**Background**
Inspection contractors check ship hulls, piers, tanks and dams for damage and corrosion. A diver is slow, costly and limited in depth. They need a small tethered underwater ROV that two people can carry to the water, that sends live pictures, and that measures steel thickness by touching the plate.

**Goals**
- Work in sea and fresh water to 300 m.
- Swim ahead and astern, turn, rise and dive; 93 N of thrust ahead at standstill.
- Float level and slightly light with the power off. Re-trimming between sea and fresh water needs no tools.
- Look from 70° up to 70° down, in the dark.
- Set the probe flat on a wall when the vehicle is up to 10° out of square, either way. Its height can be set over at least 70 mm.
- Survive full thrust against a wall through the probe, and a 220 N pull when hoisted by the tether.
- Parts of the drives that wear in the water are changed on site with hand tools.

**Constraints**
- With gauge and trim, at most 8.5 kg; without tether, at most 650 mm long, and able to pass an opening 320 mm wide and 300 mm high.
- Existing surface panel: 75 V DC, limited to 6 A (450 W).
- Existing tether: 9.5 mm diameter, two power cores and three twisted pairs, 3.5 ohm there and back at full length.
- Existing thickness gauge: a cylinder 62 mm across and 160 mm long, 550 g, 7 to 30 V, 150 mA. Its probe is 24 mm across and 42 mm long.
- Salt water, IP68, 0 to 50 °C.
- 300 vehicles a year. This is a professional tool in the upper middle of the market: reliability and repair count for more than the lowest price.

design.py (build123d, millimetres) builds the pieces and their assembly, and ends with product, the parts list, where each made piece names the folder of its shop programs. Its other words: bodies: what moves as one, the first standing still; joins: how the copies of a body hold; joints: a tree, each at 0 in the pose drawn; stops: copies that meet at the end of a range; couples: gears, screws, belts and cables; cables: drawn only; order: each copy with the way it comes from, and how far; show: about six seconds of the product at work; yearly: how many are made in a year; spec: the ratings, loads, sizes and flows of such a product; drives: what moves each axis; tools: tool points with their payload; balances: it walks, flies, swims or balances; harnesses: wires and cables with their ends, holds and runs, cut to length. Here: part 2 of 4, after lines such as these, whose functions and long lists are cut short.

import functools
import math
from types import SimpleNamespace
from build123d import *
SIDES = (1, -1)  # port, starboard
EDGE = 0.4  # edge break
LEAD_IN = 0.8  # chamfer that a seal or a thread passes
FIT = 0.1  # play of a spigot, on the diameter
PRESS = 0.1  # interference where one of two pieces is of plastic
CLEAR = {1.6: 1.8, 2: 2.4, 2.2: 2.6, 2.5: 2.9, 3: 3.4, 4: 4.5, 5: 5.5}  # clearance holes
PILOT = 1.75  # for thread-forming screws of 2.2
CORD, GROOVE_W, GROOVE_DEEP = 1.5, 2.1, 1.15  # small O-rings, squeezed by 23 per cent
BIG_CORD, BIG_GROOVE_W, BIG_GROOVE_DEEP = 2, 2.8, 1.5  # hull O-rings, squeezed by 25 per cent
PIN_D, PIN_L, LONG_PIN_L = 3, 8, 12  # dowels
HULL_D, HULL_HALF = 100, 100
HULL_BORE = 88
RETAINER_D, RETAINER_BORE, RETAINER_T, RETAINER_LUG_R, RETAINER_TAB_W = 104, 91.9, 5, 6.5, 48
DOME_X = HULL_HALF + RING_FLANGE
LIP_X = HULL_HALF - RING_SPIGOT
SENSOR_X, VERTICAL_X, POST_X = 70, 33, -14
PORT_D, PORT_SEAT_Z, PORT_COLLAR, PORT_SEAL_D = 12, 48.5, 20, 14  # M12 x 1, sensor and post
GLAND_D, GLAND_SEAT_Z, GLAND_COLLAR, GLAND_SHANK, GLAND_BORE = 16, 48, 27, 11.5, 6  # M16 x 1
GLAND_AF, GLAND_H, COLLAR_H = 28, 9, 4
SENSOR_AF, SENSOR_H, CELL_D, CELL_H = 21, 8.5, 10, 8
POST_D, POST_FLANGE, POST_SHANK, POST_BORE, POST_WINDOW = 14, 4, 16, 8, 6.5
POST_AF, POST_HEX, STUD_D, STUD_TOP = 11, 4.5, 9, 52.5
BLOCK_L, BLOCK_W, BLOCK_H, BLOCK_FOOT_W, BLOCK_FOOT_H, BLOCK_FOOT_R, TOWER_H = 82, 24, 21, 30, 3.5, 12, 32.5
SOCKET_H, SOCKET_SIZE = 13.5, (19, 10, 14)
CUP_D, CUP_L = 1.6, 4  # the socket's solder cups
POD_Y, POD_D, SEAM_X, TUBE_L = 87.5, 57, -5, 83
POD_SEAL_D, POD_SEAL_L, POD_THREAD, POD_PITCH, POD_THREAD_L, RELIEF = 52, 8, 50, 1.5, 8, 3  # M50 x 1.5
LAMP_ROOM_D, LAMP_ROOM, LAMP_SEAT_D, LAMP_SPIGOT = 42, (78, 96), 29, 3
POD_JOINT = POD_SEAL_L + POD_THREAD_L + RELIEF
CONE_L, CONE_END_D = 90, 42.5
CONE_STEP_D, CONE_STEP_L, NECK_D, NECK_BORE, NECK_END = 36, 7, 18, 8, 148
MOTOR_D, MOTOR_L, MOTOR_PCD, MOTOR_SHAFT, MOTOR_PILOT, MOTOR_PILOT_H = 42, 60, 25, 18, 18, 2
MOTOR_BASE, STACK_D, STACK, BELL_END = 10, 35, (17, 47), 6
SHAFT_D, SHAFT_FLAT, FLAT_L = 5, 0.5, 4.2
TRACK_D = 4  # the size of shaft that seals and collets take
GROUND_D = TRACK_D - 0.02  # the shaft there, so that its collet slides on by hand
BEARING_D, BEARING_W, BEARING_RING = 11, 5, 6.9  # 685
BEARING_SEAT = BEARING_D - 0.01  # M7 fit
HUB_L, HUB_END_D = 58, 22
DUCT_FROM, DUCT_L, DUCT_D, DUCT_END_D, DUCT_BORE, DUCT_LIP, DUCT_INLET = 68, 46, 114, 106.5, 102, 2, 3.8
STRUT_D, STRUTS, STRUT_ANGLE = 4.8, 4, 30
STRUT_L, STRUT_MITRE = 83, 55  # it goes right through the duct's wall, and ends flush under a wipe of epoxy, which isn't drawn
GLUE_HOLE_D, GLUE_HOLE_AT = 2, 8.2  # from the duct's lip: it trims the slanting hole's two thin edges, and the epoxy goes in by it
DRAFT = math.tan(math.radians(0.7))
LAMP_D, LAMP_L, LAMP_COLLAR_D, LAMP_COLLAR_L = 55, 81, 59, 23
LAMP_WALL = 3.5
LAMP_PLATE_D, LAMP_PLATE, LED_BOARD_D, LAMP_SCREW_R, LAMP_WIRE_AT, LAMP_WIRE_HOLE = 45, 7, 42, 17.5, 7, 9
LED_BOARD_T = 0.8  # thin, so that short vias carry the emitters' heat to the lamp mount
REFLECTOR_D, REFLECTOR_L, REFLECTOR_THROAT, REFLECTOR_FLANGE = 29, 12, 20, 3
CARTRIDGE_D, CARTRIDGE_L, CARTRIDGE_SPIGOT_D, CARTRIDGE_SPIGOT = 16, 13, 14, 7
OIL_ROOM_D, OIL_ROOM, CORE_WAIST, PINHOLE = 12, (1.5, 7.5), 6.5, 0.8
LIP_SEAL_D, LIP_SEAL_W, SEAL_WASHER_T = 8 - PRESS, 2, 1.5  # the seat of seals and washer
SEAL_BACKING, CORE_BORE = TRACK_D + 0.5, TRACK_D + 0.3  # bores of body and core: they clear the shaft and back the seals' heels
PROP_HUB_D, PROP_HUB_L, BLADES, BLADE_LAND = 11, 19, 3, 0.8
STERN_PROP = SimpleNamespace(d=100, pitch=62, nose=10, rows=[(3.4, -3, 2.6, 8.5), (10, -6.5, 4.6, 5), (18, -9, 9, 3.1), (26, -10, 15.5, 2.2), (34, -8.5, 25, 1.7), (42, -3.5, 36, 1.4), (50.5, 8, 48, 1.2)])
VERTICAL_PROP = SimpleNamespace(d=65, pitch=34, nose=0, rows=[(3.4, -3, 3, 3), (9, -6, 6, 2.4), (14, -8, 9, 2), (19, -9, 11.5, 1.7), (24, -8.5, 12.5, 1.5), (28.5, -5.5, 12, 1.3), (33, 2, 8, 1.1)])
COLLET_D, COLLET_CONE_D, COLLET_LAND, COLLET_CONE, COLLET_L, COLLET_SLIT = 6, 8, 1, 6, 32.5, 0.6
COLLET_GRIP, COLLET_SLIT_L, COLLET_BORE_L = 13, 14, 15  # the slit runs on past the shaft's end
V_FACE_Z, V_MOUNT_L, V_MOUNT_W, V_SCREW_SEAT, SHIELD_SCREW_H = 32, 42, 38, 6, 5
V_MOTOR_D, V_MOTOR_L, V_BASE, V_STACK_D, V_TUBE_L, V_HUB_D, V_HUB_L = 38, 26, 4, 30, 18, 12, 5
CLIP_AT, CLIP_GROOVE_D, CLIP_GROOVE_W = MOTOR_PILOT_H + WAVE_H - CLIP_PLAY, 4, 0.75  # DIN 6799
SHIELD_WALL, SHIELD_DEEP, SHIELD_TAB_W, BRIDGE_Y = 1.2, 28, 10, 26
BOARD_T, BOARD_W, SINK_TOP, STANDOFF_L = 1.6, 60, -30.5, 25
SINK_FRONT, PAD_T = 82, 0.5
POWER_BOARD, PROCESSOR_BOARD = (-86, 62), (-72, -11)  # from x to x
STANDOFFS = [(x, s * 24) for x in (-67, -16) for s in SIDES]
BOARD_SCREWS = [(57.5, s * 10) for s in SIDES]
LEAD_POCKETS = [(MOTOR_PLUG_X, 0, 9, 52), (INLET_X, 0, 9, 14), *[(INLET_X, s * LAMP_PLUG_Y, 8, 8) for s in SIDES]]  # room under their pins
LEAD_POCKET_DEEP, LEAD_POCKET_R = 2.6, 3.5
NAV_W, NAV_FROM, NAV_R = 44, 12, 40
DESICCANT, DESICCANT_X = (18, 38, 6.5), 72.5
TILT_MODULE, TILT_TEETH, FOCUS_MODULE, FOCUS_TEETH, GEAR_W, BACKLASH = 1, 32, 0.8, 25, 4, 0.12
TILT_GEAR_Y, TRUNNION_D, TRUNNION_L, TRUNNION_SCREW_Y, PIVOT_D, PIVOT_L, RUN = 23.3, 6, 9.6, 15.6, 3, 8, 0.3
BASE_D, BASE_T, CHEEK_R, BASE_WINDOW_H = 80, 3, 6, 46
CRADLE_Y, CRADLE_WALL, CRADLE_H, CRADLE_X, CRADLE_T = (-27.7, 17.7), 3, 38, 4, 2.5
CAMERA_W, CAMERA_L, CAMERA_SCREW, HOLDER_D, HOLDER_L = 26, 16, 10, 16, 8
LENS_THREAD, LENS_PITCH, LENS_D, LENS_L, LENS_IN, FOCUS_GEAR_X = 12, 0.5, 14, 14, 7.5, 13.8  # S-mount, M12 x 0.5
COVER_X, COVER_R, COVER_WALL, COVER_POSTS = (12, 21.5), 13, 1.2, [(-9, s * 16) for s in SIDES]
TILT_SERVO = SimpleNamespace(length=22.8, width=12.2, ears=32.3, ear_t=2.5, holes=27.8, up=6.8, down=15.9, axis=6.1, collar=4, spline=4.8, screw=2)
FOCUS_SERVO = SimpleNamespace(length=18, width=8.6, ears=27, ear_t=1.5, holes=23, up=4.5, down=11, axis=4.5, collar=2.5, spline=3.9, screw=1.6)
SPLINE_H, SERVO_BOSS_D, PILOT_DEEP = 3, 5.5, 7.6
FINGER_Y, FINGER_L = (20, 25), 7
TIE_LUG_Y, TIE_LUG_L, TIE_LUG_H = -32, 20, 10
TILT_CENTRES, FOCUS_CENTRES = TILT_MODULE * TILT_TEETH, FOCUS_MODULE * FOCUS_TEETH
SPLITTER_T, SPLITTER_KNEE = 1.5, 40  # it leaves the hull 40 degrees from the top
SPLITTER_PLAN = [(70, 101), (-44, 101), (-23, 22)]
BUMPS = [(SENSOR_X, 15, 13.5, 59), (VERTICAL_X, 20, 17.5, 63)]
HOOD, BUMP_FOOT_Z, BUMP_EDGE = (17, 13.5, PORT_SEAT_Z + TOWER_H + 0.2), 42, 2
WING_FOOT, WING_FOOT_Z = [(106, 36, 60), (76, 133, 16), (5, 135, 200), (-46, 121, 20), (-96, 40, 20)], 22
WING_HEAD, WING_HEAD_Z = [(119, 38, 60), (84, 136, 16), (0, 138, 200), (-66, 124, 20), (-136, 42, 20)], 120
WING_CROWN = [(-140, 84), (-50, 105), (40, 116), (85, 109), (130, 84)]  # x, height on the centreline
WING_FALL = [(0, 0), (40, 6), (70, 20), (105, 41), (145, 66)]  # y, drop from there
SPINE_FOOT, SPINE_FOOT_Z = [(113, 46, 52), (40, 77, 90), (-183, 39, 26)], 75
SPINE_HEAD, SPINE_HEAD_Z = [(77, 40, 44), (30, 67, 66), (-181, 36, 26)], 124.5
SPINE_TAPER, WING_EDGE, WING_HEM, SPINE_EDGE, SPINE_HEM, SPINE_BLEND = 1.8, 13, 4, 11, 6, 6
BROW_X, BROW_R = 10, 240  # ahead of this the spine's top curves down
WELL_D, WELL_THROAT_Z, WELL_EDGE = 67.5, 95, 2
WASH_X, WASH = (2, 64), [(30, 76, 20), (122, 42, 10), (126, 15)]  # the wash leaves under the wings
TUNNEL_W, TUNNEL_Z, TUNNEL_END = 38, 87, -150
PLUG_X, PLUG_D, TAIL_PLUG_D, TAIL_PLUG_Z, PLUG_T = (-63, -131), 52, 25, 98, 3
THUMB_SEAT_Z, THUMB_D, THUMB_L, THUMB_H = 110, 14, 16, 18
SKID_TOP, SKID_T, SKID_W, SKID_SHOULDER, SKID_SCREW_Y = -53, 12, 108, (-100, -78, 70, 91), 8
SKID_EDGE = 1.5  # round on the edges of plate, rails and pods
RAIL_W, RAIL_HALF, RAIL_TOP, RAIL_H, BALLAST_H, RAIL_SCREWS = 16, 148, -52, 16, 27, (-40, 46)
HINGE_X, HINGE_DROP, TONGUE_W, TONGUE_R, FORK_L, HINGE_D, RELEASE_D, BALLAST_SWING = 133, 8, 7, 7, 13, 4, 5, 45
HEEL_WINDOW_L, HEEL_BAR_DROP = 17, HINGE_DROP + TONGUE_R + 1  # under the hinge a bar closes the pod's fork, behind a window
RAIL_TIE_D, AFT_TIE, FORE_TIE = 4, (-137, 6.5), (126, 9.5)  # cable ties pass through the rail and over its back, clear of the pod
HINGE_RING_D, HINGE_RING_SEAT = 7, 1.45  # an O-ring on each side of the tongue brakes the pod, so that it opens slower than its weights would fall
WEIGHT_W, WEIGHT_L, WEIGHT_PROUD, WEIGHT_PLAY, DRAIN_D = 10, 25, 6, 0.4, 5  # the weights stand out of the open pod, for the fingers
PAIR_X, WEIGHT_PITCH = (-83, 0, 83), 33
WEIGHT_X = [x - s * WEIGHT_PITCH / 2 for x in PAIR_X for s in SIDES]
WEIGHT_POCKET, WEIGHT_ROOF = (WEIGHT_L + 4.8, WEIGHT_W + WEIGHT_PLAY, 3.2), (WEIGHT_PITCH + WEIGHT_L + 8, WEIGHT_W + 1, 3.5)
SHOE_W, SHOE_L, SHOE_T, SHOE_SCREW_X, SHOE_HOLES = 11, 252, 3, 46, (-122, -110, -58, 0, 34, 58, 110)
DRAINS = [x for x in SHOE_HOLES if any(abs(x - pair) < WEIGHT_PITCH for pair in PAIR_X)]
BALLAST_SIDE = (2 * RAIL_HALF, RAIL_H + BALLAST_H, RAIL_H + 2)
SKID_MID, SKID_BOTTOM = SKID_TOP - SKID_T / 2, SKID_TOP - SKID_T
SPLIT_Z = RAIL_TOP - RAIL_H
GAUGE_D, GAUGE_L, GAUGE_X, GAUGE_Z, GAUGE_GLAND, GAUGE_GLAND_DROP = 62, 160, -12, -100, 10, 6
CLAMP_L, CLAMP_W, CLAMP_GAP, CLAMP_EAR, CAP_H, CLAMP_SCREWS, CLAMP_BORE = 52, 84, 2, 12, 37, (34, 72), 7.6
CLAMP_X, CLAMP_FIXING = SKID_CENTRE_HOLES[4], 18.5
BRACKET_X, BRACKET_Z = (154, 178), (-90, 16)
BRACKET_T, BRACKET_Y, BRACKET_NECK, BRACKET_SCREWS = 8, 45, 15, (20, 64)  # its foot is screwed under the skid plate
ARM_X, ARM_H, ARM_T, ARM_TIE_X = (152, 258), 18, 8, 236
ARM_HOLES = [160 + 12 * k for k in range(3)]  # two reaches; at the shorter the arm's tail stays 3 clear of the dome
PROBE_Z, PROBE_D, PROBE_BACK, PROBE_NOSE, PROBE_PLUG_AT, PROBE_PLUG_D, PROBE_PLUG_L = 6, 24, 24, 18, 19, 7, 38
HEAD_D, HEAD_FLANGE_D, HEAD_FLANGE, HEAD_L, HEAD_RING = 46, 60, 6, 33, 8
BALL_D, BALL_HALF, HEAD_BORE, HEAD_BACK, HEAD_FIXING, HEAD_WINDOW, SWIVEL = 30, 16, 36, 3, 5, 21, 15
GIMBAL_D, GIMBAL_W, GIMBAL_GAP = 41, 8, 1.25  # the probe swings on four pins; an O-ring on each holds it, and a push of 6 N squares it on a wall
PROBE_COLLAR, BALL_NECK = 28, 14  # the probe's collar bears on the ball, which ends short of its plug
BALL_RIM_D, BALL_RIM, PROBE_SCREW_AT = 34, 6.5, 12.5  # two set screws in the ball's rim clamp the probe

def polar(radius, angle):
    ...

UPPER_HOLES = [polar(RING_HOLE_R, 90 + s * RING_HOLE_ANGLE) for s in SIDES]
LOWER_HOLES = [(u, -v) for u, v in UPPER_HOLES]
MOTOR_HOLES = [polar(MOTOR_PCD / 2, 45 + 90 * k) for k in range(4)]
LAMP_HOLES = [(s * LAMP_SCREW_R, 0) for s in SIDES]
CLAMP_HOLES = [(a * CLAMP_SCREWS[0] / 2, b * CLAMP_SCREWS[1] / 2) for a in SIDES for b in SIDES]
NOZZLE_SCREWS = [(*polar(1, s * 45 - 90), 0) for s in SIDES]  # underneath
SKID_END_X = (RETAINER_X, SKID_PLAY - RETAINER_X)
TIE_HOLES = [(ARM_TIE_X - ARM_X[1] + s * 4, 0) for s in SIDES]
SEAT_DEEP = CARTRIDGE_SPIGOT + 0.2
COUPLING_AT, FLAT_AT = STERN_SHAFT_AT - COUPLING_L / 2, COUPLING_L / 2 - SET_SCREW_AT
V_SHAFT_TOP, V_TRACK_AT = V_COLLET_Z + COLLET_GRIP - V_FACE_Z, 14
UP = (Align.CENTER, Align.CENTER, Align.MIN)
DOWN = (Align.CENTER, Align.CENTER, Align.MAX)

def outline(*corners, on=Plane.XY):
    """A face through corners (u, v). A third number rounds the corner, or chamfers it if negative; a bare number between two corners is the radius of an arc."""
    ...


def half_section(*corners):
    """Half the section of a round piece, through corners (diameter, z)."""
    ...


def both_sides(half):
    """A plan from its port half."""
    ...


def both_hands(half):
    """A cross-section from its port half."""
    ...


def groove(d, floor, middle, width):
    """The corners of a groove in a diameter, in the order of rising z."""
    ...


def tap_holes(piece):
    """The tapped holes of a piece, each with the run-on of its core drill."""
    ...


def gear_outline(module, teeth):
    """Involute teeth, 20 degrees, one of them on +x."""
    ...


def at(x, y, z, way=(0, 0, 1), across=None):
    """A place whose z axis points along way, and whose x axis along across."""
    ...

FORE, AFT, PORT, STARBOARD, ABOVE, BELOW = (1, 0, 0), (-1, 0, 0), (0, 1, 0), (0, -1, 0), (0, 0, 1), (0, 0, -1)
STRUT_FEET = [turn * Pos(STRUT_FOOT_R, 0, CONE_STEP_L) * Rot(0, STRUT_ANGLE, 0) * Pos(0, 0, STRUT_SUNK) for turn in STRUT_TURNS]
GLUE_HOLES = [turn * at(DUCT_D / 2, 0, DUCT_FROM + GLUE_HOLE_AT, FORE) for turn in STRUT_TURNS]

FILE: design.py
def make_nozzle_hub():
    """It seats on the cone's step and on its neck. The struts go in through its seat, which the cone then closes."""
    step, neck = CONE_STEP_D + FIT, NECK_D + FIT
    with BuildPart() as hub:
        revolve(half_section((step, 0, -EDGE), (CONE_END_D, 0), (CONE_END_D, CONE_STEP_L), (HUB_END_D, HUB_L), (neck, HUB_L), (neck, CONE_STEP_L, -LEAD_IN), (step, CONE_STEP_L)), Axis.Z)
        with Locations(*STRUT_FEET):
            Cylinder((STRUT_D + FIT) / 2, STRUT_L / 2, mode=Mode.SUBTRACT)
        with Locations(*[at(0, 0, CONE_STEP_L / 2, way, ABOVE) for way in NOZZLE_SCREWS]):
            Cylinder(CLEAR[3] / 2, CONE_STEP_D, align=UP, mode=Mode.SUBTRACT)
    return hub.part


def make_nozzle_strut():
    with BuildPart() as strut:
        Cylinder(STRUT_D / 2, STRUT_L + STRUT_D, align=UP)
        split(bisect_by=Plane.XY.offset(STRUT_L).rotated((0, STRUT_MITRE, 0)), keep=Keep.BOTTOM)
    return strut.part


def nozzle_moulding():
    end = DUCT_FROM + DUCT_L
    with BuildPart() as duct:
        revolve(half_section((DUCT_BORE - 2 * DRAFT * DUCT_INLET, DUCT_FROM, DUCT_INLET), (DUCT_D + 0.4, DUCT_FROM, DUCT_LIP), (DUCT_END_D, end, 0.6),
                             (DUCT_BORE + 2 * DRAFT * (DUCT_L - DUCT_INLET), end, 0.6)), Axis.Z)
    return duct.part


def make_nozzle():
    """Each strut bears in 7 to 10 of bore all round, and the four splay, so the duct can't come off them; the bond only keeps them from sliding."""
    with BuildPart() as nozzle:
        add(nozzle_moulding())
        with Locations(*STRUT_FEET):
            Cylinder((STRUT_D + FIT) / 2, STRUT_L + STRUT_D, align=UP, mode=Mode.SUBTRACT)
        with Locations(*GLUE_HOLES):
            Hole(GLUE_HOLE_D / 2, DUCT_D - DUCT_BORE)
    return nozzle.part


def blade_section(x, lead, trail, thick, pitch):
    """A section of a right-handed blade, square to its radius: a lens about the helix, with a land at each edge."""
    faces = []
    for side in SIDES:
        spots = [(lead + (trail - lead) * k / 8, BLADE_LAND + (thick - BLADE_LAND) * k * (8 - k) / 16) for k in range(9)]
        faces.append([(y, pitch * math.atan2(y, x) / math.tau + side * t / 2) for y, t in spots])
    back, front = ([(x, *p) for p in face] for face in faces)
    return Face(Wire([Edge.make_spline(back, parameters=list(range(9))), Edge.make_line(back[-1], front[-1]),
                      Edge.make_spline(front[::-1], parameters=list(range(9))), Edge.make_line(front[0], back[0])]))


def propeller(kind):
    start, end, taper, bore = -PROP_HUB_L / 2 - kind.nose, PROP_HUB_L / 2, PROP_HUB_L * DRAFT, COLLET_D + FIT
    with BuildPart() as blade:
        loft([blade_section(*row, kind.pitch) for row in kind.rows])
        Cylinder(kind.d / 2, 2 * PROP_HUB_L, rotation=(0, 0, 180), mode=Mode.INTERSECT)
    with BuildPart() as prop:
        revolve(Rot(0, 0, 60) * half_section((0, start), (PROP_HUB_D - 2 * DRAFT * kind.nose, start), (PROP_HUB_D + taper, 0), (PROP_HUB_D, end), (0, end)), Axis.Z)
        with PolarLocations(0, BLADES):
            add(blade.part)
        revolve(half_section((0, start), (bore - 2 * DRAFT * start, start), (bore, 0), (bore + taper, end), (0, end)), Axis.Z, mode=Mode.SUBTRACT)
    return prop.part


@functools.cache
def make_starboard_propeller():
    return propeller(STERN_PROP)


def make_port_propeller():
    with BuildPart() as prop:
        mirror(make_starboard_propeller(), Plane.XZ)
    return prop.part


def make_vertical_propeller():
    return propeller(VERTICAL_PROP)


def taper_collet(kind):
    length = COLLET_L + kind.nose
    with BuildPart() as collet:
        revolve(half_section((TRACK_D, 0, -EDGE), (COLLET_CONE_D, 0), (COLLET_CONE_D, COLLET_LAND), (COLLET_D, COLLET_LAND + COLLET_CONE), (COLLET_D, length, -LEAD_IN),
                             (0, length), (0, COLLET_BORE_L), (TRACK_D, COLLET_BORE_L)), Axis.Z)
        Box(COLLET_SLIT, 2 * COLLET_CONE_D, COLLET_SLIT_L, align=UP, mode=Mode.SUBTRACT)
    return collet.part


def make_collet():
    return taper_collet(STERN_PROP)


def make_vertical_collet():
    return taper_collet(VERTICAL_PROP)


def make_cone_ring():
    """The nut draws the collet into this ring, which closes it on the shaft and drives the hub."""
    bore = COLLET_D + 0.5
    with BuildPart() as ring:
        revolve(half_section((COLLET_CONE_D, 0), (PROP_HUB_D, 0, -EDGE), (PROP_HUB_D, COLLET_CONE), (bore, COLLET_CONE),
                             (bore, COLLET_CONE * (COLLET_CONE_D - bore) / (COLLET_CONE_D - COLLET_D))), Axis.Z)
    return ring.part


def make_seal_body():
    # the room round the core's waist is full of oil, and is drawn empty
    spigot, floor = CARTRIDGE_SPIGOT_D - FIT, SEAL_WASHER_T - CARTRIDGE_SPIGOT
    with BuildPart() as body:
        revolve(half_section((SEAL_BACKING, -CARTRIDGE_SPIGOT, -LEAD_IN), (spigot, -CARTRIDGE_SPIGOT, -EDGE), *groove(spigot, CARTRIDGE_SPIGOT_D - 2 * GROOVE_DEEP, -CARTRIDGE_SPIGOT / 2, GROOVE_W),
                             (spigot, 0), (CARTRIDGE_D, 0), (CARTRIDGE_D, CARTRIDGE_L, -LEAD_IN), (OIL_ROOM_D, CARTRIDGE_L, -EDGE), (OIL_ROOM_D, OIL_ROOM[0]),
                             (LIP_SEAL_D, OIL_ROOM[0], -EDGE), (LIP_SEAL_D, floor), (SEAL_BACKING, floor)), Axis.Z)
    return body.part


def make_seal_core():
    nose, flange, start = LIP_SEAL_D - 0.06, OIL_ROOM_D - 0.06, SEAL_WASHER_T + LIP_SEAL_W - CARTRIDGE_SPIGOT
    floor = CARTRIDGE_L - SEAL_WASHER_T - LIP_SEAL_W
    with BuildPart() as core:
        revolve(half_section((CORE_BORE, start), (nose, start, -EDGE), (nose, OIL_ROOM[0]), (CORE_WAIST, OIL_ROOM[0]), (CORE_WAIST, OIL_ROOM[1]), (flange, OIL_ROOM[1]),
                             (flange, CARTRIDGE_L), (LIP_SEAL_D, CARTRIDGE_L, -EDGE), (LIP_SEAL_D, floor), (CORE_BORE, floor)), Axis.Z)
        with Locations(at(0, 0, sum(OIL_ROOM) / 2, STARBOARD)):  # feeds oil to the shaft; it faces down on the stern shafts
            Cylinder(PINHOLE / 2, CORE_WAIST, align=UP, mode=Mode.SUBTRACT)
    return core.part


def make_lamp_mount():
    """It goes straight onto the tube's end; the reflector's two screws pass through it into the tube."""
    with BuildPart() as mount:
        revolve(half_section((0, -LAMP_SPIGOT), (LAMP_SEAT_D - FIT, -LAMP_SPIGOT, -EDGE), (LAMP_SEAT_D - FIT, 0), (LAMP_PLATE_D, 0),
                             (LAMP_PLATE_D, LAMP_PLATE, -EDGE), (0, LAMP_PLATE)), Axis.Z)
        with Locations((0, -LAMP_WIRE_AT)):
            Hole(LAMP_WIRE_HOLE / 2)
        with Locations(*LAMP_HOLES):
            Hole(CLEAR[2.5] / 2)
    return mount.part


def make_led_board():
    with BuildPart() as board:
        Cylinder(LED_BOARD_D / 2, LED_BOARD_T, align=UP)
        with Locations(*LAMP_HOLES):
            Hole(CLEAR[2.5] / 2)
    return board.part


def make_reflector():
    with BuildPart() as reflector:
        revolve(half_section((REFLECTOR_THROAT, 0), (LED_BOARD_D, 0), (LED_BOARD_D, REFLECTOR_FLANGE, -EDGE), (REFLECTOR_D, REFLECTOR_FLANGE), (REFLECTOR_D, REFLECTOR_L),
                             (REFLECTOR_D - 2, REFLECTOR_L), 4 * REFLECTOR_L, (REFLECTOR_THROAT, 1)), Axis.Z)
        with Locations(*LAMP_HOLES):
            Hole(CLEAR[2.5] / 2)
    return reflector.part


def make_lamp_dome():
    inner, bulb = LAMP_D / 2 - LAMP_WALL, LAMP_L - LAMP_COLLAR_L
    crest = POD_JOINT - 1
    with BuildPart() as dome:
        with BuildSketch(Plane.XZ):
            with Locations((0, LAMP_COLLAR_L)):
                Ellipse(LAMP_D / 2, bulb)
                Ellipse(inner, bulb - LAMP_WALL, mode=Mode.SUBTRACT)
                Rectangle(LAMP_D, LAMP_L, align=(Align.MIN, Align.MIN), mode=Mode.INTERSECT)
        revolve(axis=Axis.Z)
        revolve(half_section((POD_SEAL_D, 0, -LEAD_IN), (LAMP_COLLAR_D, 0), (LAMP_COLLAR_D - 3 * DRAFT * LAMP_COLLAR_L, LAMP_COLLAR_L, 1), (2 * inner, LAMP_COLLAR_L),
                             (2 * inner, crest + RELIEF), (POD_THREAD + 0.6, crest + RELIEF), (POD_THREAD + 0.6, crest), (POD_THREAD, crest),
                             (POD_THREAD, POD_SEAL_L + 1), (POD_SEAL_D, POD_SEAL_L + 1)), Axis.Z)
    return dome.part


# ---------------------------------------------------------------- vertical thruster

def make_vertical_gland():
    with BuildPart() as gland:
        revolve(half_section((GLAND_BORE, -GLAND_SHANK, -EDGE), (GLAND_D, -GLAND_SHANK, -LEAD_IN), (GLAND_D, 0), (GLAND_COLLAR, 0), (GLAND_COLLAR, COLLAR_H),
                             (GLAND_AF + 3.5, COLLAR_H, -EDGE), (GLAND_AF + 3.5, GLAND_H, -1.2), (CARTRIDGE_SPIGOT_D, GLAND_H, -EDGE),
                             (CARTRIDGE_SPIGOT_D, GLAND_H - SEAT_DEEP), (GLAND_BORE, GLAND_H - SEAT_DEEP)), Axis.Z)
        with BuildSketch():
            RegularPolygon(GLAND_AF / 2, 6, major_radius=False)
        extrude(amount=GLAND_AF, both=True, mode=Mode.INTERSECT)
    return gland.part


def make_vertical_mount():
    with BuildPart() as mount:
        Box(V_MOUNT_L, V_MOUNT_W, HULL_D / 2 - V_FACE_Z, align=UP)
        with Locations(at(0, 0, -V_FACE_Z, FORE)):
            Cylinder(HULL_BORE / 2, 2 * V_MOUNT_L, mode=Mode.INTERSECT)
        with Locations(*[(*p, V_SCREW_SEAT) for p in MOTOR_HOLES]):
            Hole(CLEAR[3] / 2)
            Cylinder(3.1, V_MOUNT_W, align=UP, mode=Mode.SUBTRACT)
        Cylinder(MOTOR_PILOT / 2, MOTOR_PILOT_H + EDGE, align=UP, mode=Mode.SUBTRACT)  # centres the motor under the gland
        add(tap_holes("Vertical mount"), mode=Mode.SUBTRACT)
    return mount.part


def make_vertical_shaft():
    with BuildPart() as shaft:
        revolve(half_section((0, -V_MOTOR_L), (SHAFT_D, -V_MOTOR_L, -EDGE), *groove(SHAFT_D, CLIP_GROOVE_D, CLIP_AT + CLIP_GROOVE_W / 2, CLIP_GROOVE_W),
                             (SHAFT_D, V_TRACK_AT), (GROUND_D, V_TRACK_AT), (GROUND_D, V_SHAFT_TOP, -EDGE), (0, V_SHAFT_TOP)), Axis.Z)
        with Locations((SHAFT_D / 2, 0, -V_MOTOR_L)):
            Box(2 * SHAFT_FLAT, SHAFT_D, V_HUB_L, align=UP, mode=Mode.SUBTRACT)
    return shaft.part


def make_motor_shield():
    bore, outside, top = V_MOUNT_L, V_MOUNT_L + 2 * SHIELD_WALL, -V_BASE - 1
    with BuildPart() as shield:
        revolve(half_section((0, -SHIELD_DEEP), (outside, -SHIELD_DEEP, 4), (outside, top), (bore - 0.6, top), (bore - 0.6, SHIELD_WALL - SHIELD_DEEP, 2.5), (0, SHIELD_WALL - SHIELD_DEEP)), Axis.Z)
        for x in (bore / 2, -outside / 2 - 0.3):
            extrude(outline(*both_hands([(SHIELD_TAB_W / 2, top - 6), (SHIELD_TAB_W / 2, SHIELD_SCREW_H + 4, 3)]), on=Plane.YZ.offset(x)), SHIELD_WALL + 0.3)
        with BuildSketch(Plane.XY.offset(-SHIELD_DEEP / 2)):  # bridge for the camera harness's tie
            with Locations((0, -bore / 2)):
                RectangleRounded(9, 2 * BRIDGE_Y - bore, 1.5)
                Rectangle(5, 2 * BRIDGE_Y - bore - 4, mode=Mode.SUBTRACT)
            Circle(bore / 2, mode=Mode.SUBTRACT)
        extrude(amount=1.5, both=True)
        with Locations(at(0, 0, SHIELD_SCREW_H, FORE)):
            Hole(CLEAR[2.5] / 2)
    return shield.part


# ---------------------------------------------------------------- board set

def lead_pockets():
    with BuildSketch() as pockets:
        for x, y, length, width in LEAD_POCKETS:
            with Locations((x, y)):
                RectangleRounded(length, width, LEAD_POCKET_R)
    return pockets.sketch


def make_heat_sink():
    with BuildPart() as sink:
        with BuildSketch(Plane.YZ.offset(-LIP_X)):
            with Locations((0, -SINK_TOP)):
                Circle((HULL_BORE - FIT) / 2)
            Rectangle(BOARD_W, HULL_D, align=(Align.CENTER, Align.MAX), mode=Mode.INTERSECT)
        extrude(amount=LIP_X + SINK_FRONT)
        extrude(lead_pockets(), -LEAD_POCKET_DEEP, mode=Mode.SUBTRACT)
        add(tap_holes("Heat sink"), mode=Mode.SUBTRACT)
    return sink.part


def board_blank(span, holes, thickness):
    with BuildPart() as board:
        with BuildSketch():
            with Locations((sum(span) / 2, 0)):
                RectangleRounded(span[1] - span[0], BOARD_W, 2)
        extrude(amount=thickness)
        with Locations(*holes):
            Hole(CLEAR[3] / 2)
    return board.part


def make_thermal_pad():
    with BuildPart() as pad:
        add(board_blank(POWER_BOARD, STANDOFFS + BOARD_SCREWS, PAD_T))
        extrude(lead_pockets(), PAD_T, mode=Mode.SUBTRACT)
    return pad.part


def make_power_board():
    return board_blank(POWER_BOARD, STANDOFFS + BOARD_SCREWS, BOARD_T)


def make_processor_board():
    return board_blank(PROCESSOR_BOARD, STANDOFFS, BOARD_T)


def make_navigation_board():
    with BuildPart() as board:
        with BuildSketch():
            Circle(NAV_R)
            with Locations((0, NAV_FROM)):
                Rectangle(NAV_W, NAV_R, align=(Align.CENTER, Align.MIN), mode=Mode.INTERSECT)
        extrude(amount=BOARD_T)
        with Locations(*UPPER_HOLES):
            Hole(CLEAR[2.5] / 2)
    return board.part


# ---------------------------------------------------------------- camera unit

def servo_middle(servo):
    return servo.axis - servo.length / 2


def servo_holes(servo):
    return [(servo_middle(servo) + s * servo.holes / 2, 0) for s in SIDES]


TILT_SERVO_Y = TILT_GEAR_Y - RUN - TILT_SERVO.collar - TILT_SERVO.up
TILT_SERVO_AT = at(-TILT_CENTRES, TILT_SERVO_Y, 0, PORT, ABOVE)
TRUNNION_SCREW_AT = at(CRADLE_X + CRADLE_T, TRUNNION_SCREW_Y, 0, FORE)
FOCUS_SERVO_AT = at(CRADLE_X + CRADLE_T, -FOCUS_CENTRES, 0, FORE, ABOVE)


def make_camera_base():
    front = LIP_X - DOME_X
    back, left, right = front - BASE_T, CRADLE_Y[0] - RUN, CRADLE_Y[1] + RUN
    with BuildPart() as base:
        with BuildSketch(Plane.YZ.offset(back)):
            Circle(BASE_D / 2)
        extrude(amount=BASE_T)
        wall = [(back, -BASE_WINDOW_H / 2 - 4), (back, BASE_WINDOW_H / 2 + 4), (back - 6, BASE_WINDOW_H / 2 + 4), (-TILT_CENTRES - 9, 13, 3),
                (-TILT_CENTRES - 9, -BASE_WINDOW_H / 2, 3), (back - 2.5, -BASE_WINDOW_H / 2), (back - 2.5, -BASE_WINDOW_H / 2 - 4)]
        extrude(outline(*wall, on=Plane.XZ.offset(-TILT_SERVO_Y)), BASE_T)  # carries the tilt servo
        with Locations(at(0, (left + right) / 2, 0, PORT)):  # room for the cradle's sweep
            Cylinder(-back + 1.5, right - left - 10, mode=Mode.SUBTRACT)
        with BuildSketch(Plane.YZ.offset(back)):
            with Locations(((left + right) / 2, 0)):
                RectangleRounded(right - left, BASE_WINDOW_H, 6)
            with Locations((TILT_GEAR_Y - RUN + 10, 0)):  # the gears go in and mesh here
                RectangleRounded(20, 26, 1)
            with Locations(*UPPER_HOLES, *LOWER_HOLES):
                Circle(CLEAR[2.5] / 2)
        extrude(amount=BASE_T, mode=Mode.SUBTRACT)
        cheek = [(back, -CHEEK_R), (0, -CHEEK_R), -CHEEK_R, (CHEEK_R, 0), -CHEEK_R, (0, CHEEK_R), (back, CHEEK_R)]
        for y, thick, pivot in ((TILT_GEAR_Y - RUN, TILT_GEAR_Y - RUN - right, TRUNNION_D), (left, 3.5, PIVOT_D)):
            extrude(outline(*cheek, on=Plane.XZ.offset(-y)), thick)
            with Locations(at(0, y, 0, PORT)):
                Hole((pivot + RUN) / 2, thick + 1)
        with Locations(TILT_SERVO_AT):
            with Locations(*servo_holes(TILT_SERVO)):
                Cylinder(SERVO_BOSS_D / 2, PILOT_DEEP, align=DOWN)
                Hole(PILOT / 2, PILOT_DEEP)
            with Locations((servo_middle(TILT_SERVO), 0)):
                Box(TILT_SERVO.length + 0.5, TILT_SERVO.width + 0.5, PILOT_DEEP, align=DOWN, mode=Mode.SUBTRACT)
        with BuildSketch(Plane.XZ.offset(-TIE_LUG_Y)):  # the unit's leads are tied to this lug
            with Locations((back - TIE_LUG_L / 2 + 1, 0)):
                RectangleRounded(TIE_LUG_L + 2, TIE_LUG_H, 1.5)
            with Locations((back - TIE_LUG_L + 4, 0)):
                Rectangle(2, 5, mode=Mode.SUBTRACT)
        extrude(amount=BASE_T)
        under = SINK_TOP + RUN  # two fingers hold the heat sink's front end down
        finger = [(back, under), (back, under + 4), (back - FINGER_L, under + 4), (back - FINGER_L, under, -1)]
        for y in (FINGER_Y[1], -FINGER_Y[0]):
            extrude(outline(*finger, on=Plane.XZ.offset(-y)), FINGER_Y[1] - FINGER_Y[0])
    return base.part


def make_camera_cradle():
    left, right = CRADLE_Y
    with BuildPart() as cradle:
        with BuildSketch(Plane.YZ.offset(CRADLE_X)):
            with Locations(((left + right) / 2, 0)):
                RectangleRounded(right - left, CRADLE_H, 5)
            Circle(HOLDER_D / 2 + RUN / 2, mode=Mode.SUBTRACT)
            with Locations(*[(s * CAMERA_SCREW, s * CAMERA_SCREW) for s in SIDES]):
                Circle(CLEAR[2] / 2, mode=Mode.SUBTRACT)
            with Locations(*COVER_POSTS):
                Circle(CLEAR[2.2] / 2, mode=Mode.SUBTRACT)
        extrude(amount=CRADLE_T)
        cheek = [(CRADLE_X, -2 * CHEEK_R), (CRADLE_X, 2 * CHEEK_R), (-CHEEK_R, CHEEK_R - 1, 4), (-CHEEK_R, 1 - CHEEK_R, 4)]
        for y, thick in ((right, CRADLE_WALL + 1), (left + CRADLE_WALL, CRADLE_WALL)):
            extrude(outline(*cheek, on=Plane.XZ.offset(-y)), thick)
        with BuildSketch(Plane.XZ.offset(-right)):  # takes the flat of the tilt gear's trunnion
            Circle((TRUNNION_D + RUN) / 2)
            with Locations((TRUNNION_D - 1, 0)):
                Rectangle(TRUNNION_D, TRUNNION_D, mode=Mode.SUBTRACT)
        extrude(amount=CRADLE_WALL + 1, mode=Mode.SUBTRACT)
        with Locations(at(0, left, 0, PORT)):
            Hole((PIVOT_D + 2 * FIT) / 2, CRADLE_WALL)
        with Locations(TRUNNION_SCREW_AT):
            Hole(CLEAR[2] / 2, CRADLE_X + CRADLE_T + TRUNNION_D / 2 + 1)
        with Locations(FOCUS_SERVO_AT):
            with Locations(*servo_holes(FOCUS_SERVO)):
                Cylinder(SERVO_BOSS_D / 2, PILOT_DEEP, align=DOWN)
                Hole(PILOT / 2, PILOT_DEEP)
            with Locations((servo_middle(FOCUS_SERVO), 0)):
                Box(FOCUS_SERVO.length + 0.5, FOCUS_SERVO.width + 0.5, PILOT_DEEP, align=DOWN, mode=Mode.SUBTRACT)
    return cradle.part


def make_camera_cover():
    """A hood over the focus gears; z runs along the lens from the tilt axis."""
    with BuildPart() as cover:
        with BuildSketch(Plane.XY.offset(COVER_X[0])):
            with Locations((-FOCUS_CENTRES / 2, 0)):
                SlotCenterToCenter(FOCUS_CENTRES, 2 * COVER_R)
        extrude(amount=COVER_X[1] - COVER_X[0])
        fillet(cover.edges().group_by(Axis.Z)[-1], 1.5)
        with Locations(*[(*p, CRADLE_X + CRADLE_T) for p in COVER_POSTS]):
            Cylinder(3.6, 12, align=UP)
            Hole(PILOT / 2, PILOT_DEEP)
        with BuildSketch(Plane.XY.offset(COVER_X[0])):
            with Locations((-FOCUS_CENTRES / 2, 0)):
                SlotCenterToCenter(FOCUS_CENTRES, 2 * (COVER_R - COVER_WALL))
        extrude(amount=COVER_X[1] - COVER_X[0] - COVER_WALL, mode=Mode.SUBTRACT)
        Hole(LENS_D / 2 + 0.5)
    return cover.part


def servo_gear(module, teeth, servo):
    """A gear pressed onto a servo's splines and held by the horn screw."""
    with BuildPart() as gear:
        extrude(gear_outline(module, teeth), GEAR_W)
        Hole((servo.spline - PRESS) / 2, SPLINE_H - RUN)
        Hole(CLEAR[servo.screw] / 2)
    return gear.part


def make_tilt_pinion():
    return servo_gear(TILT_MODULE, TILT_TEETH, TILT_SERVO)


def make_focus_pinion():
    return servo_gear(FOCUS_MODULE, FOCUS_TEETH, FOCUS_SERVO)


def make_tilt_gear():
    with BuildPart() as gear:
        extrude(gear_outline(TILT_MODULE, TILT_TEETH), GEAR_W)
        Cylinder(TRUNNION_D / 2, TRUNNION_L, align=DOWN)
        chamfer(gear.edges().sort_by(Axis.Z)[0], EDGE)
        with Locations((TRUNNION_D - 1, 0, CRADLE_Y[1] - TILT_GEAR_Y)):
            Box(TRUNNION_D, TRUNNION_D, TRUNNION_L, align=DOWN, mode=Mode.SUBTRACT)
        add(tap_holes("Tilt gear"), mode=Mode.SUBTRACT)
    return gear.part


def make_lens_gear():
    with BuildPart() as gear:
        extrude(gear_outline(FOCUS_MODULE, FOCUS_TEETH), GEAR_W)
        Hole((LENS_D - PRESS) / 2)
    return gear.part


# ---------------------------------------------------------------- splitter and float

def deck(grow, floor=0):
    """The port half of the line over hull and pod that the splitter follows, lifted by grow."""
    knee = polar(HULL_D / 2 + grow, 90 - SPLITTER_KNEE)
    dy, dz, r = knee[0] - POD_Y, knee[1], POD_D / 2 + grow
    touch = polar(r, math.degrees(math.atan2(dz, dy) - math.acos(r / math.hypot(dy, dz))))
    edge = polar(r, 30)
    return [knee, (POD_Y + touch[0], touch[1]), r, (POD_Y + edge[0], edge[1]), (POD_Y + edge[0] + 2, floor)]

@functools.cache
def splitter_form(grow):
    """The form under the splitter, or with grow its upper skin."""
    with BuildPart() as form:
        extrude(outline(*both_hands(deck(grow)), HULL_D / 2 + grow, on=Plane.YZ), HULL_HALF, both=True)
        for x, foot, head, top in BUMPS:
            bump = half_section((0, BUMP_FOOT_Z), (2 * (foot + grow), BUMP_FOOT_Z), (2 * (head + grow), top + grow, BUMP_EDGE + grow), (0, top + grow))
            revolve(Pos(x, 0, 0) * bump, Axis((x, 0, 0), ABOVE))
        plans = [outline((POST_X, -r - grow), -r - grow, (POST_X + r + grow, 0), -r - grow, (POST_X, r + grow), (POST_X - r - 6, r + grow, 4), (POST_X - r - 6, -r - grow, 4), on=Plane.XY.offset(z))
                 for r, z in ((HOOD[0], BUMP_FOOT_Z), (HOOD[1], HOOD[2] + grow))]
        loft(plans, ruled=True)
        fillet(form.faces().sort_by(Axis.Z)[-1].edges(), BUMP_EDGE + grow)
    return form.part


def make_splitter():
    with BuildPart() as splitter:
        extrude(outline(*both_sides(SPLITTER_PLAN), on=Plane.XY.offset(1)), HULL_D)
        add(splitter_form(SPLITTER_T), mode=Mode.INTERSECT)
        add(splitter_form(0), mode=Mode.SUBTRACT)
        with Locations((VERTICAL_X, 0)):
            Hole(CARTRIDGE_D / 2 + 1)
        with Locations((POST_X, 0)):
            Hole(POST_D / 2)
    return splitter.part


def wing_sections(drop=0):
    """Cross-sections of all that lies under the wings' upper face."""
    sections = []
    for x, height in WING_CROWN:
        crown = [(x, s * y, height - drop - fall) for s, rows in ((-1, WING_FALL[:0:-1]), (1, WING_FALL)) for y, fall in rows]
        foot = [crown[-1], (x, crown[-1][1], -WING_FOOT_Z), (x, crown[0][1], -WING_FOOT_Z), crown[0]]
        sections.append(Face(Wire([Edge.make_spline(crown), *[Edge.make_line(a, b) for a, b in zip(foot, foot[1:])]])))
    return sections


SPINE_TOP = Plane.XY.offset(SPINE_HEAD_Z).rotated((0, -SPINE_TAPER, 0))
SPINE_UNDERSIDE = Plane.XY.offset(SPINE_FOOT_Z).rotated((0, SPINE_TAPER, 0))
TAIL_X = SPINE_FOOT[-1][0] + 1.5


@functools.cache
def float_skin():
    with BuildPart() as spine:
        loft([outline(*both_sides(SPINE_FOOT), on=SPINE_UNDERSIDE), outline(*both_sides(SPINE_HEAD), on=SPINE_TOP.offset(1))], ruled=True)
        reach, drop = polar(BROW_R, 60)
        side = outline((-2 * HULL_HALF, 0), (BROW_X, 0), BROW_R, (BROW_X + reach, drop - BROW_R), (BROW_X + reach, -HULL_D), (-2 * HULL_HALF, -HULL_D), on=Plane.XZ)
        extrude(SPINE_TOP * side, HULL_D, both=True, mode=Mode.INTERSECT)
        top = [e for f in spine.faces() if f.normal_at().Z > 0.95 for e in f.edges()]
        fillet([e for e in top if top.count(e) == 1], SPINE_EDGE)
        fillet(spine.faces().sort_by(Axis.Z)[0].edges(), SPINE_HEM)
    with BuildPart() as skin:
        loft([outline(*both_sides(WING_FOOT), on=Plane.XY.offset(WING_FOOT_Z)), outline(*both_sides(WING_HEAD), on=Plane.XY.offset(WING_HEAD_Z))], ruled=True)
        loft(wing_sections(), mode=Mode.INTERSECT)
        fillet(skin.faces().sort_by(Axis.Z)[-1].edges(), WING_EDGE)
        fillet(skin.faces().sort_by(Axis.Z)[0].edges(), WING_HEM)
        add(spine.part)
        fillet(skin.edges(Select.NEW), SPINE_BLEND)
    return skin.part


@functools.cache
def make_float():
    arch = RETAINER_D / 2 + 1
    _, *over_pod = deck(SPLITTER_T)
    with BuildPart() as block:
        add(float_skin())
        well = half_section((0, -45), (WELL_D + 2.5, -45), (WELL_D, 0), (WELL_D + 2.5, 40), (0, 40))
        revolve(Pos(VERTICAL_X, 0, WELL_THROAT_Z) * well, Axis((VERTICAL_X, 0, 0), ABOVE), mode=Mode.SUBTRACT)  # the propeller's duct
        fillet([e for e in block.edges(Select.NEW) if e.bounding_box().min.Z > THUMB_SEAT_Z], WELL_EDGE)
        extrude(outline(*both_hands([polar(arch, 50), *over_pod]), arch, on=Plane.YZ), -TUNNEL_END, both=True, mode=Mode.SUBTRACT)  # it sits on the pods
        extrude(outline(*both_hands(WASH), on=Plane.YZ.offset(WASH_X[0])), WASH_X[1] - WASH_X[0], mode=Mode.SUBTRACT)
        for start, end, top in ((TUNNEL_END, VERTICAL_X - 5, TUNNEL_Z), (VERTICAL_X, SENSOR_X + TUNNEL_W / 2, BUMPS[0][3] + 3)):  # over termination and sensor
            with BuildSketch(Plane.XY.offset(top)):
                with Locations(((start + end) / 2, 0)):
                    RectangleRounded(end - start, TUNNEL_W - 4, 10)
            extrude(amount=-top / 2 - 5, taper=-3, mode=Mode.SUBTRACT)
        with Locations((POST_X, 0, PORT_SEAT_Z + STUD_TOP + 0.5)):
            Cylinder(STUD_D / 2 + 0.5, STUD_TOP, align=DOWN, mode=Mode.SUBTRACT)
            Hole(CLEAR[5] / 2)
        with BuildSketch(Plane.XY.offset(THUMB_SEAT_Z)):
            with Locations((POST_X + 10, 0)):
                SlotCenterToCenter(20, THUMB_D + 2)
        extrude(amount=20, taper=-5, mode=Mode.SUBTRACT)
        with Locations(*[SPINE_TOP.location * Pos(x, 0) for x in PLUG_X]):
            Hole(PLUG_D / 2 + FIT, PLUG_T - 0.5)
        with Locations(at(TAIL_X, 0, TAIL_PLUG_Z, AFT)):
            Hole(TAIL_PLUG_D / 2 + FIT, PLUG_T - 1)
    return block.part


def float_plug(d):
    with BuildPart() as plug:
        Cylinder(d / 2, PLUG_T, align=UP)
    return plug.part


def make_float_plug():
    return float_plug(PLUG_D)


def make_tail_plug():
    return float_plug(TAIL_PLUG_D)


# ---------------------------------------------------------------- skid and ballast

def make_skid_plate():
    a, b, c, d = SKID_SHOULDER
    tab, side, (front, rear) = RETAINER_TAB_W / 2, SKID_W / 2, SKID_END_X
    with BuildPart() as plate:
        extrude(outline(*both_sides([(front, tab, 3), (d, tab, 8), (c, side, 4), (b, side, 4), (a, tab, 8), (rear, tab, 3)])), SKID_T / 2, both=True)
        fillet(plate.edges().group_by(Axis.Z)[0], SKID_EDGE)
        add(tap_holes("Skid plate"), mode=Mode.SUBTRACT)
    return plate.part


def ballast_blank():
    """Rail and pod together; z = 0 is the face at which they part."""
    with BuildPart() as blank:
        with BuildSketch(Plane.XZ):
            with Locations((0, (RAIL_H - BALLAST_H) / 2)):
                RectangleRounded(*BALLAST_SIDE)
        extrude(amount=RAIL_W / 2, both=True)
        fillet(blank.faces().filter_by(Axis.Y).edges(), SKID_EDGE)
    return blank.part


def make_ballast_rail():
    with BuildPart() as rail:
        add(ballast_blank())
        split(bisect_by=Plane.XY, keep=Keep.TOP)
        with BuildSketch(Plane.XZ):
            with Locations(*[(s * HINGE_X, -HINGE_DROP / 2) for s in SIDES]):
                SlotCenterToCenter(HINGE_DROP, 2 * TONGUE_R, rotation=90)
        extrude(amount=TONGUE_W / 2, both=True)
        fillet([e for e in rail.edges().filter_by(Axis.Y) if abs(e.center().Z) < 0.01 and e.length < TONGUE_W + 1], 3.2)
        for x, d in ((-HINGE_X, HINGE_D), (HINGE_X, RELEASE_D + FIT)):
            with Locations(at(x, 0, -HINGE_DROP, PORT)):
                Hole(d / 2)
        with Locations(*[at(x, 0, SKID_MID - SPLIT_Z, PORT) for x in RAIL_SCREWS]):
            Hole(CLEAR[4] / 2)
        with Locations(*[at(x, 0, z, PORT) for x, z in (AFT_TIE, FORE_TIE)]):
            Hole(RAIL_TIE_D / 2)
        with Locations(*[at(-HINGE_X, s * TONGUE_W / 2, -HINGE_DROP, (0, s, 0)) for s in SIDES]):
            Hole(HINGE_RING_D / 2 + BIG_CORD, HINGE_RING_SEAT)
        with BuildSketch():
            with Locations(*[(x, 0) for x in PAIR_X]):
                RectangleRounded(*WEIGHT_ROOF)
        extrude(amount=WEIGHT_PROUD + WEIGHT_PLAY, mode=Mode.SUBTRACT)
    return rail.part


POD_SLOTS = {"front fork": (HINGE_X + FORK_L, 4 * FORK_L, BALLAST_H), "hinge fork": (-HINGE_X - FORK_L, 4 * FORK_L, HEEL_BAR_DROP),  # middle, length, depth
             "window": (FORK_L - HINGE_X - HEEL_WINDOW_L / 2, HEEL_WINDOW_L, BALLAST_H)}


def make_ballast_pod():
    heel = -HINGE_X - HINGE_DROP * math.tan(math.radians(BALLAST_SWING / 2))
    with BuildPart() as pod:
        add(ballast_blank())
        split(bisect_by=Plane.XY, keep=Keep.BOTTOM)
        split(bisect_by=Plane((heel, 0, 0)).rotated((0, -BALLAST_SWING, 0)), keep=Keep.BOTTOM)  # meets the rail when the pod hangs open
        fillet(pod.edges().filter_by(Axis.Y).sort_by_distance((heel, 0, 0))[0], HINGE_DROP)
        for x, length, deep in POD_SLOTS.values():
            with BuildSketch():
                with Locations((x, 0)):
                    RectangleRounded(length, TONGUE_W + RUN, 3.2)
            extrude(amount=-deep, mode=Mode.SUBTRACT)
        with BuildSketch():
            with Locations(*[(x, 0) for x in WEIGHT_X]):
                RectangleRounded(*WEIGHT_POCKET)
        extrude(amount=WEIGHT_PROUD - WEIGHT_L, mode=Mode.SUBTRACT)
        for x, d in ((-HINGE_X, HINGE_D + RUN), (HINGE_X, RELEASE_D + FIT)):
            with Locations(at(x, 0, -HINGE_DROP, PORT)):
                Hole(d / 2)
        with Locations(*[(x, 0) for x in DRAINS]):
            Hole(DRAIN_D / 2)
        add(tap_holes("Ballast pod"), mode=Mode.SUBTRACT)
    return pod.part


def make_skid_shoe():
    with BuildPart() as shoe:
        with BuildSketch():
            RectangleRounded(SHOE_L, SHOE_W, 2)
        extrude(amount=SHOE_T)
        with Locations(*[(x, 0) for x in SHOE_HOLES]):
            Hole(1.5)
        with GridLocations(2 * SHOE_SCREW_X, 0, 2, 1):
            Hole(CLEAR[4] / 2)
    return shoe.part


def make_ballast_weight():
    with BuildPart() as weight:
        Box(WEIGHT_L, WEIGHT_W, WEIGHT_L)
    return weight.part


# ---------------------------------------------------------------- gauge clamp and probe holder

def clamp_half(height):
    with BuildSketch(Plane.YZ) as half:
        add(outline(*both_hands([(CLAMP_W / 2, CLAMP_GAP / 2), (CLAMP_W / 2, height - 16, 4), (CLAMP_W / 2 - 18, height, 4)])))
        Circle(GAUGE_D / 2, mode=Mode.SUBTRACT)
    return half.sketch


def make_clamp_base():
    top = SKID_BOTTOM - GAUGE_Z
    with BuildPart() as base:
        extrude(clamp_half(top), CLAMP_L / 2, both=True)
        with Locations(*[at(s * CLAMP_FIXING, 0, GAUGE_D / 2 + 0.2, BELOW) for s in SIDES]):
            CounterSinkHole(CLEAR[4] / 2, 4.5, counter_sink_angle=90)
        add(tap_holes("Clamp base"), mode=Mode.SUBTRACT)
    return base.part


def make_clamp_cap():
    with BuildPart() as cap:
        extrude(clamp_half(CAP_H), CLAMP_L / 2, both=True)
        with Locations(*[(*p, CLAMP_GAP / 2 + CLAMP_EAR) for p in CLAMP_HOLES]):
            Hole(CLEAR[4] / 2)
            Cylinder(CLAMP_BORE / 2, CAP_H, align=UP, mode=Mode.SUBTRACT)
    return cap.part


def make_probe_bracket():
    (x0, x1), (z0, z1), start, under = BRACKET_X, BRACKET_Z, BRACKET_SCREWS[0] - 8, SKID_BOTTOM - BRACKET_NECK
    with BuildPart() as bracket:
        extrude(outline((start, SKID_BOTTOM, 3), (start, under, 3), (x0, under, 4), (x0, z0, 4), (x1, z0, 6), (x1, z1, 3), (x0, z1, 3), (x0, SKID_BOTTOM, 6)), BRACKET_T)
        with Locations(*[at(x, SKID_BOTTOM, BRACKET_T / 2, PORT) for x in BRACKET_SCREWS]):
            Hole(CLEAR[4] / 2)
        add(tap_holes("Probe bracket"), mode=Mode.SUBTRACT)
    return bracket.part


def make_probe_arm():
    """x = 0 is the end that carries the head."""
    length = ARM_X[1] - ARM_X[0]
    with BuildPart() as arm:
        extrude(outline(*both_sides([(0, ARM_H / 2), (-length, ARM_H / 2, 3)])), ARM_T / 2, both=True)
        with Locations(*[(x - ARM_X[1], 0) for x in ARM_HOLES]):
            Hole(4 / 2 + FIT)
        with Locations(*TIE_HOLES):
            Hole(CLEAR[3] / 2)
        add(tap_holes("Probe arm"), mode=Mode.SUBTRACT)
    return arm.part


def make_probe_socket():
    """z = 0 is the gimbal's centre."""
    room = GIMBAL_D / 2 + GIMBAL_GAP
    with BuildPart() as socket:
        revolve(half_section((0, -HEAD_L), (HEAD_D, -HEAD_L, -1), (HEAD_D, -HEAD_FLANGE), (HEAD_FLANGE_D, -HEAD_FLANGE, -LEAD_IN), (HEAD_FLANGE_D, HEAD_RING, -1),
                             (2 * room, HEAD_RING, -LEAD_IN), (2 * room, 0), room, (HEAD_BORE, -math.sqrt(room ** 2 - (HEAD_BORE / 2) ** 2)),
                             (HEAD_BORE, HEAD_BACK - HEAD_L), (0, HEAD_BACK - HEAD_L)).rotate(Axis.Z, 45), Axis.Z)
        with BuildSketch(Plane.XZ):  # the probe's plug swings in this window
            with Locations((0, 1 - PROBE_PLUG_AT)):
                RectangleRounded(HEAD_WINDOW, HEAD_WINDOW + 2, 3.5)
        extrude(amount=-HEAD_D, mode=Mode.SUBTRACT)
        with GridLocations(0, 2 * HEAD_FIXING, 1, 2):
            Hole(CLEAR[3] / 2)
        with Locations(at(0, 0, 0, FORE)):
            Hole((PIN_D - PRESS) / 2)
    return socket.part


def make_probe_ring():
    """The gimbal ring: it turns on the socket's two pins, and carries the two on which the ball turns."""
    half, bore = GIMBAL_W / 2, BALL_D + 2 * GIMBAL_GAP
    end = math.sqrt(GIMBAL_D ** 2 - GIMBAL_W ** 2)
    with BuildPart() as ring:
        revolve(half_section((bore, -half, -EDGE), (end, -half), -GIMBAL_D / 2, (end, half), (bore, half, -EDGE)).rotate(Axis.Z, 45), Axis.Z)
        for way, d in ((FORE, PIN_D + FIT), (PORT, PIN_D - PRESS)):
            with Locations(at(0, 0, 0, way)):
                Hole(d / 2)
    return ring.part


def make_probe_ball():
    belt = math.sqrt(BALL_D ** 2 - PROBE_COLLAR ** 2) / 2
    with BuildPart() as ball:
        revolve(half_section((PROBE_D + FIT, -BALL_NECK, -EDGE), (PROBE_COLLAR, -BALL_NECK), (PROBE_COLLAR, -belt), -BALL_D / 2, (PROBE_COLLAR, belt), (PROBE_COLLAR, HEAD_RING),
                             (BALL_RIM_D, BALL_HALF - BALL_RIM), (BALL_RIM_D, BALL_HALF, -EDGE), (PROBE_D + FIT, BALL_HALF, -EDGE)).rotate(Axis.Z, 45), Axis.Z)
        with Locations(at(0, 0, 0, PORT)):
            Hole((PIN_D + FIT) / 2)
        add(tap_holes("Probe ball"), mode=Mode.SUBTRACT)
    return ball.part


# ---------------------------------------------------------------- bought units

def make_stern_motor_stator():
    """z = 0 is the face that is screwed to the mount."""
    pilot, tube, bore = MOTOR_PILOT - 0.04, 16, SHAFT_D + 0.06
    with BuildPart() as stator:
        revolve(half_section((0, -MOTOR_PILOT_H), (pilot, -MOTOR_PILOT_H, -EDGE), (pilot, 0), (MOTOR_D, 0, -1), (MOTOR_D, MOTOR_BASE), (tube, MOTOR_BASE), (tube, STACK[0]),
                             (STACK_D, STACK[0]), (STACK_D, STACK[1]), (tube, STACK[1]), (tube, MOTOR_L - BELL_END - FIT), (bore, MOTOR_L - BELL_END - FIT),
                             (bore, 1 + FIT), (SHAFT_D + 4, 1 + FIT), (SHAFT_D + 4, -1), (0, -1)), Axis.Z)
        add(tap_holes("Stern motor stator"), mode=Mode.SUBTRACT)
    return stator.part


def make_stern_motor_rotor():
    floor, tip = MOTOR_L - BELL_END, MOTOR_L + MOTOR_SHAFT
    with BuildPart() as rotor:
        revolve(half_section((0, 0), (SHAFT_D + 3, 0), (SHAFT_D + 3, 1), (SHAFT_D, 1), (SHAFT_D, floor), (STACK_D + 0.8, floor), (STACK_D + 0.8, MOTOR_BASE + 1), (MOTOR_D, MOTOR_BASE + 1),
                             (MOTOR_D, MOTOR_L, -2), (SHAFT_D, MOTOR_L), (SHAFT_D, tip, -EDGE), (0, tip)), Axis.Z)
        with Locations((SHAFT_D / 2, 0, tip - FLAT_AT)):
            Box(2 * SHAFT_FLAT, SHAFT_D, FLAT_L, mode=Mode.SUBTRACT)
    return rotor.part


def make_vertical_motor_stator():
    seat, tube, pilot, floor = BEARING_SEAT, BEARING_D + 3, MOTOR_PILOT - 0.04, MOTOR_PILOT_H - BEARING_W
    with BuildPart() as stator:
        revolve(half_section((seat, MOTOR_PILOT_H), (pilot, MOTOR_PILOT_H, -EDGE), (pilot, 0),
                             (V_MOTOR_D - 2, 0), (V_MOTOR_D - 2, -V_BASE), (tube, -V_BASE), (tube, -V_BASE - 2), (V_STACK_D, -V_BASE - 2), (V_STACK_D, 1 - V_TUBE_L),
                             (tube, 1 - V_TUBE_L), (tube, -V_TUBE_L), (seat, -V_TUBE_L), (seat, BEARING_W - V_TUBE_L), (BEARING_D - 1.5, BEARING_W - V_TUBE_L),
                             (BEARING_D - 1.5, floor), (seat, floor)), Axis.Z)
        add(tap_holes("Vertical motor stator"), mode=Mode.SUBTRACT)
    return stator.part


def make_vertical_motor_bell():
    floor = V_HUB_L - V_MOTOR_L
    with BuildPart() as bell:
        revolve(half_section((SHAFT_D, -V_MOTOR_L), (V_HUB_D, -V_MOTOR_L), (V_HUB_D, floor), (V_MOTOR_D, floor, -1), (V_MOTOR_D, -V_BASE - 1), (V_STACK_D + 0.8, -V_BASE - 1),
                             (V_STACK_D + 0.8, floor + 2), (BEARING_RING, floor + 2), (BEARING_RING, -V_TUBE_L), (SHAFT_D, -V_TUBE_L)), Axis.Z)
        add(tap_holes("Vertical motor bell"), mode=Mode.SUBTRACT)
    return bell.part


def make_servo_case(servo):
    with BuildPart() as case:
        with Locations((servo_middle(servo), 0, -servo.down)):
            Box(servo.length, servo.width, servo.down + servo.up, align=UP)
        with Locations((servo_middle(servo), 0)):
            Box(servo.ears, servo.width, servo.ear_t, align=UP)
        with Locations(*servo_holes(servo)):
            Hole(CLEAR[2] / 2)
        Cylinder(servo.width / 2 - 0.3, servo.up + servo.collar, align=UP)
        with Locations((0, 0, servo.up + servo.collar)):
            Hole(servo.spline / 2 + 0.03, 2 * SPLINE_H)
        with Locations((0, 0, servo.up)):
            Cylinder(servo.spline / 2 + 1.3, 2.1, mode=Mode.SUBTRACT)
    return case.part


def make_servo_output(servo):
    with BuildPart() as output:
        with Locations((0, 0, servo.up + servo.collar + SPLINE_H)):
            Cylinder(servo.spline / 2, 3 * SPLINE_H, align=DOWN)
            Hole(servo.screw / 2, 4)
        with Locations((0, 0, servo.up)):  # its last gear
            Cylinder(servo.spline / 2 + 1.2, 2)
    return output.part


def make_camera():
    with BuildPart() as camera:
        with BuildSketch():
            RectangleRounded(CAMERA_W, CAMERA_W, 1.5)
        extrude(amount=-CAMERA_L)
        Cylinder(HOLDER_D / 2, HOLDER_L, align=UP)
        add(tap_holes("Camera"), mode=Mode.SUBTRACT)
    return camera.part


def make_lens():
    with BuildPart() as lens:
        revolve(half_section((0, -LENS_IN), (LENS_THREAD, -LENS_IN), (LENS_THREAD, 0), (LENS_D, 0), (LENS_D, LENS_L, -EDGE), (LENS_D - 3, LENS_L),
                             (LENS_D - 4, LENS_L - 1.5), -LENS_D, (0, LENS_L - 0.6)), Axis.Z)
    return lens.part


def make_pressure_cell():
    with BuildPart() as cell:
        Cylinder(CELL_D / 2, CELL_H, align=UP)
        with Locations((0, 0, CELL_H)):
            Hole(CELL_D / 4, 1)
    return cell.part


def make_desiccant_pack():
    with BuildPart() as pack:
        Box(*DESICCANT, align=UP)
        fillet(pack.edges().group_by(Axis.Z)[-1], 2.5)
    return pack.part


CONTACTS = [(3.4 * k, -1.8) for k in range(-2, 3)] + [(3.4 * (k + 0.5), 1.8) for k in range(-2, 2)]  # the lower row is wired
ACCESSORY_PLUG_L, ACCESSORY_BODY = 42, (36, 15, 7, 9.5)


def make_accessory_socket():
    with BuildPart() as socket:
        Box(*SOCKET_SIZE, align=DOWN)
        with Locations(*CONTACTS):
            Hole(1, 11)
        with Locations(*[(*p, -SOCKET_SIZE[2]) for p in CONTACTS]):
            Cylinder(CUP_D / 2, CUP_L, align=DOWN)
    return socket.part


def make_accessory_plug():
    length, height, shoulder, neck = ACCESSORY_BODY
    with BuildPart() as plug:
        extrude(outline(*both_hands([(BLOCK_W / 2, 0), (BLOCK_W / 2, length, shoulder)]), on=Plane.XZ), height / 2, both=True)
        fillet([e for e in plug.faces().filter_by(Axis.Y).edges() if e.center().Z > 1], 2.5)
        revolve(half_section((0, length), (neck, length), (neck - 0.5, ACCESSORY_PLUG_L, 1), (0, ACCESSORY_PLUG_L)), Axis.Z)
        with Locations(*CONTACTS):
            Cylinder(1, 10, align=DOWN)
    return plug.part
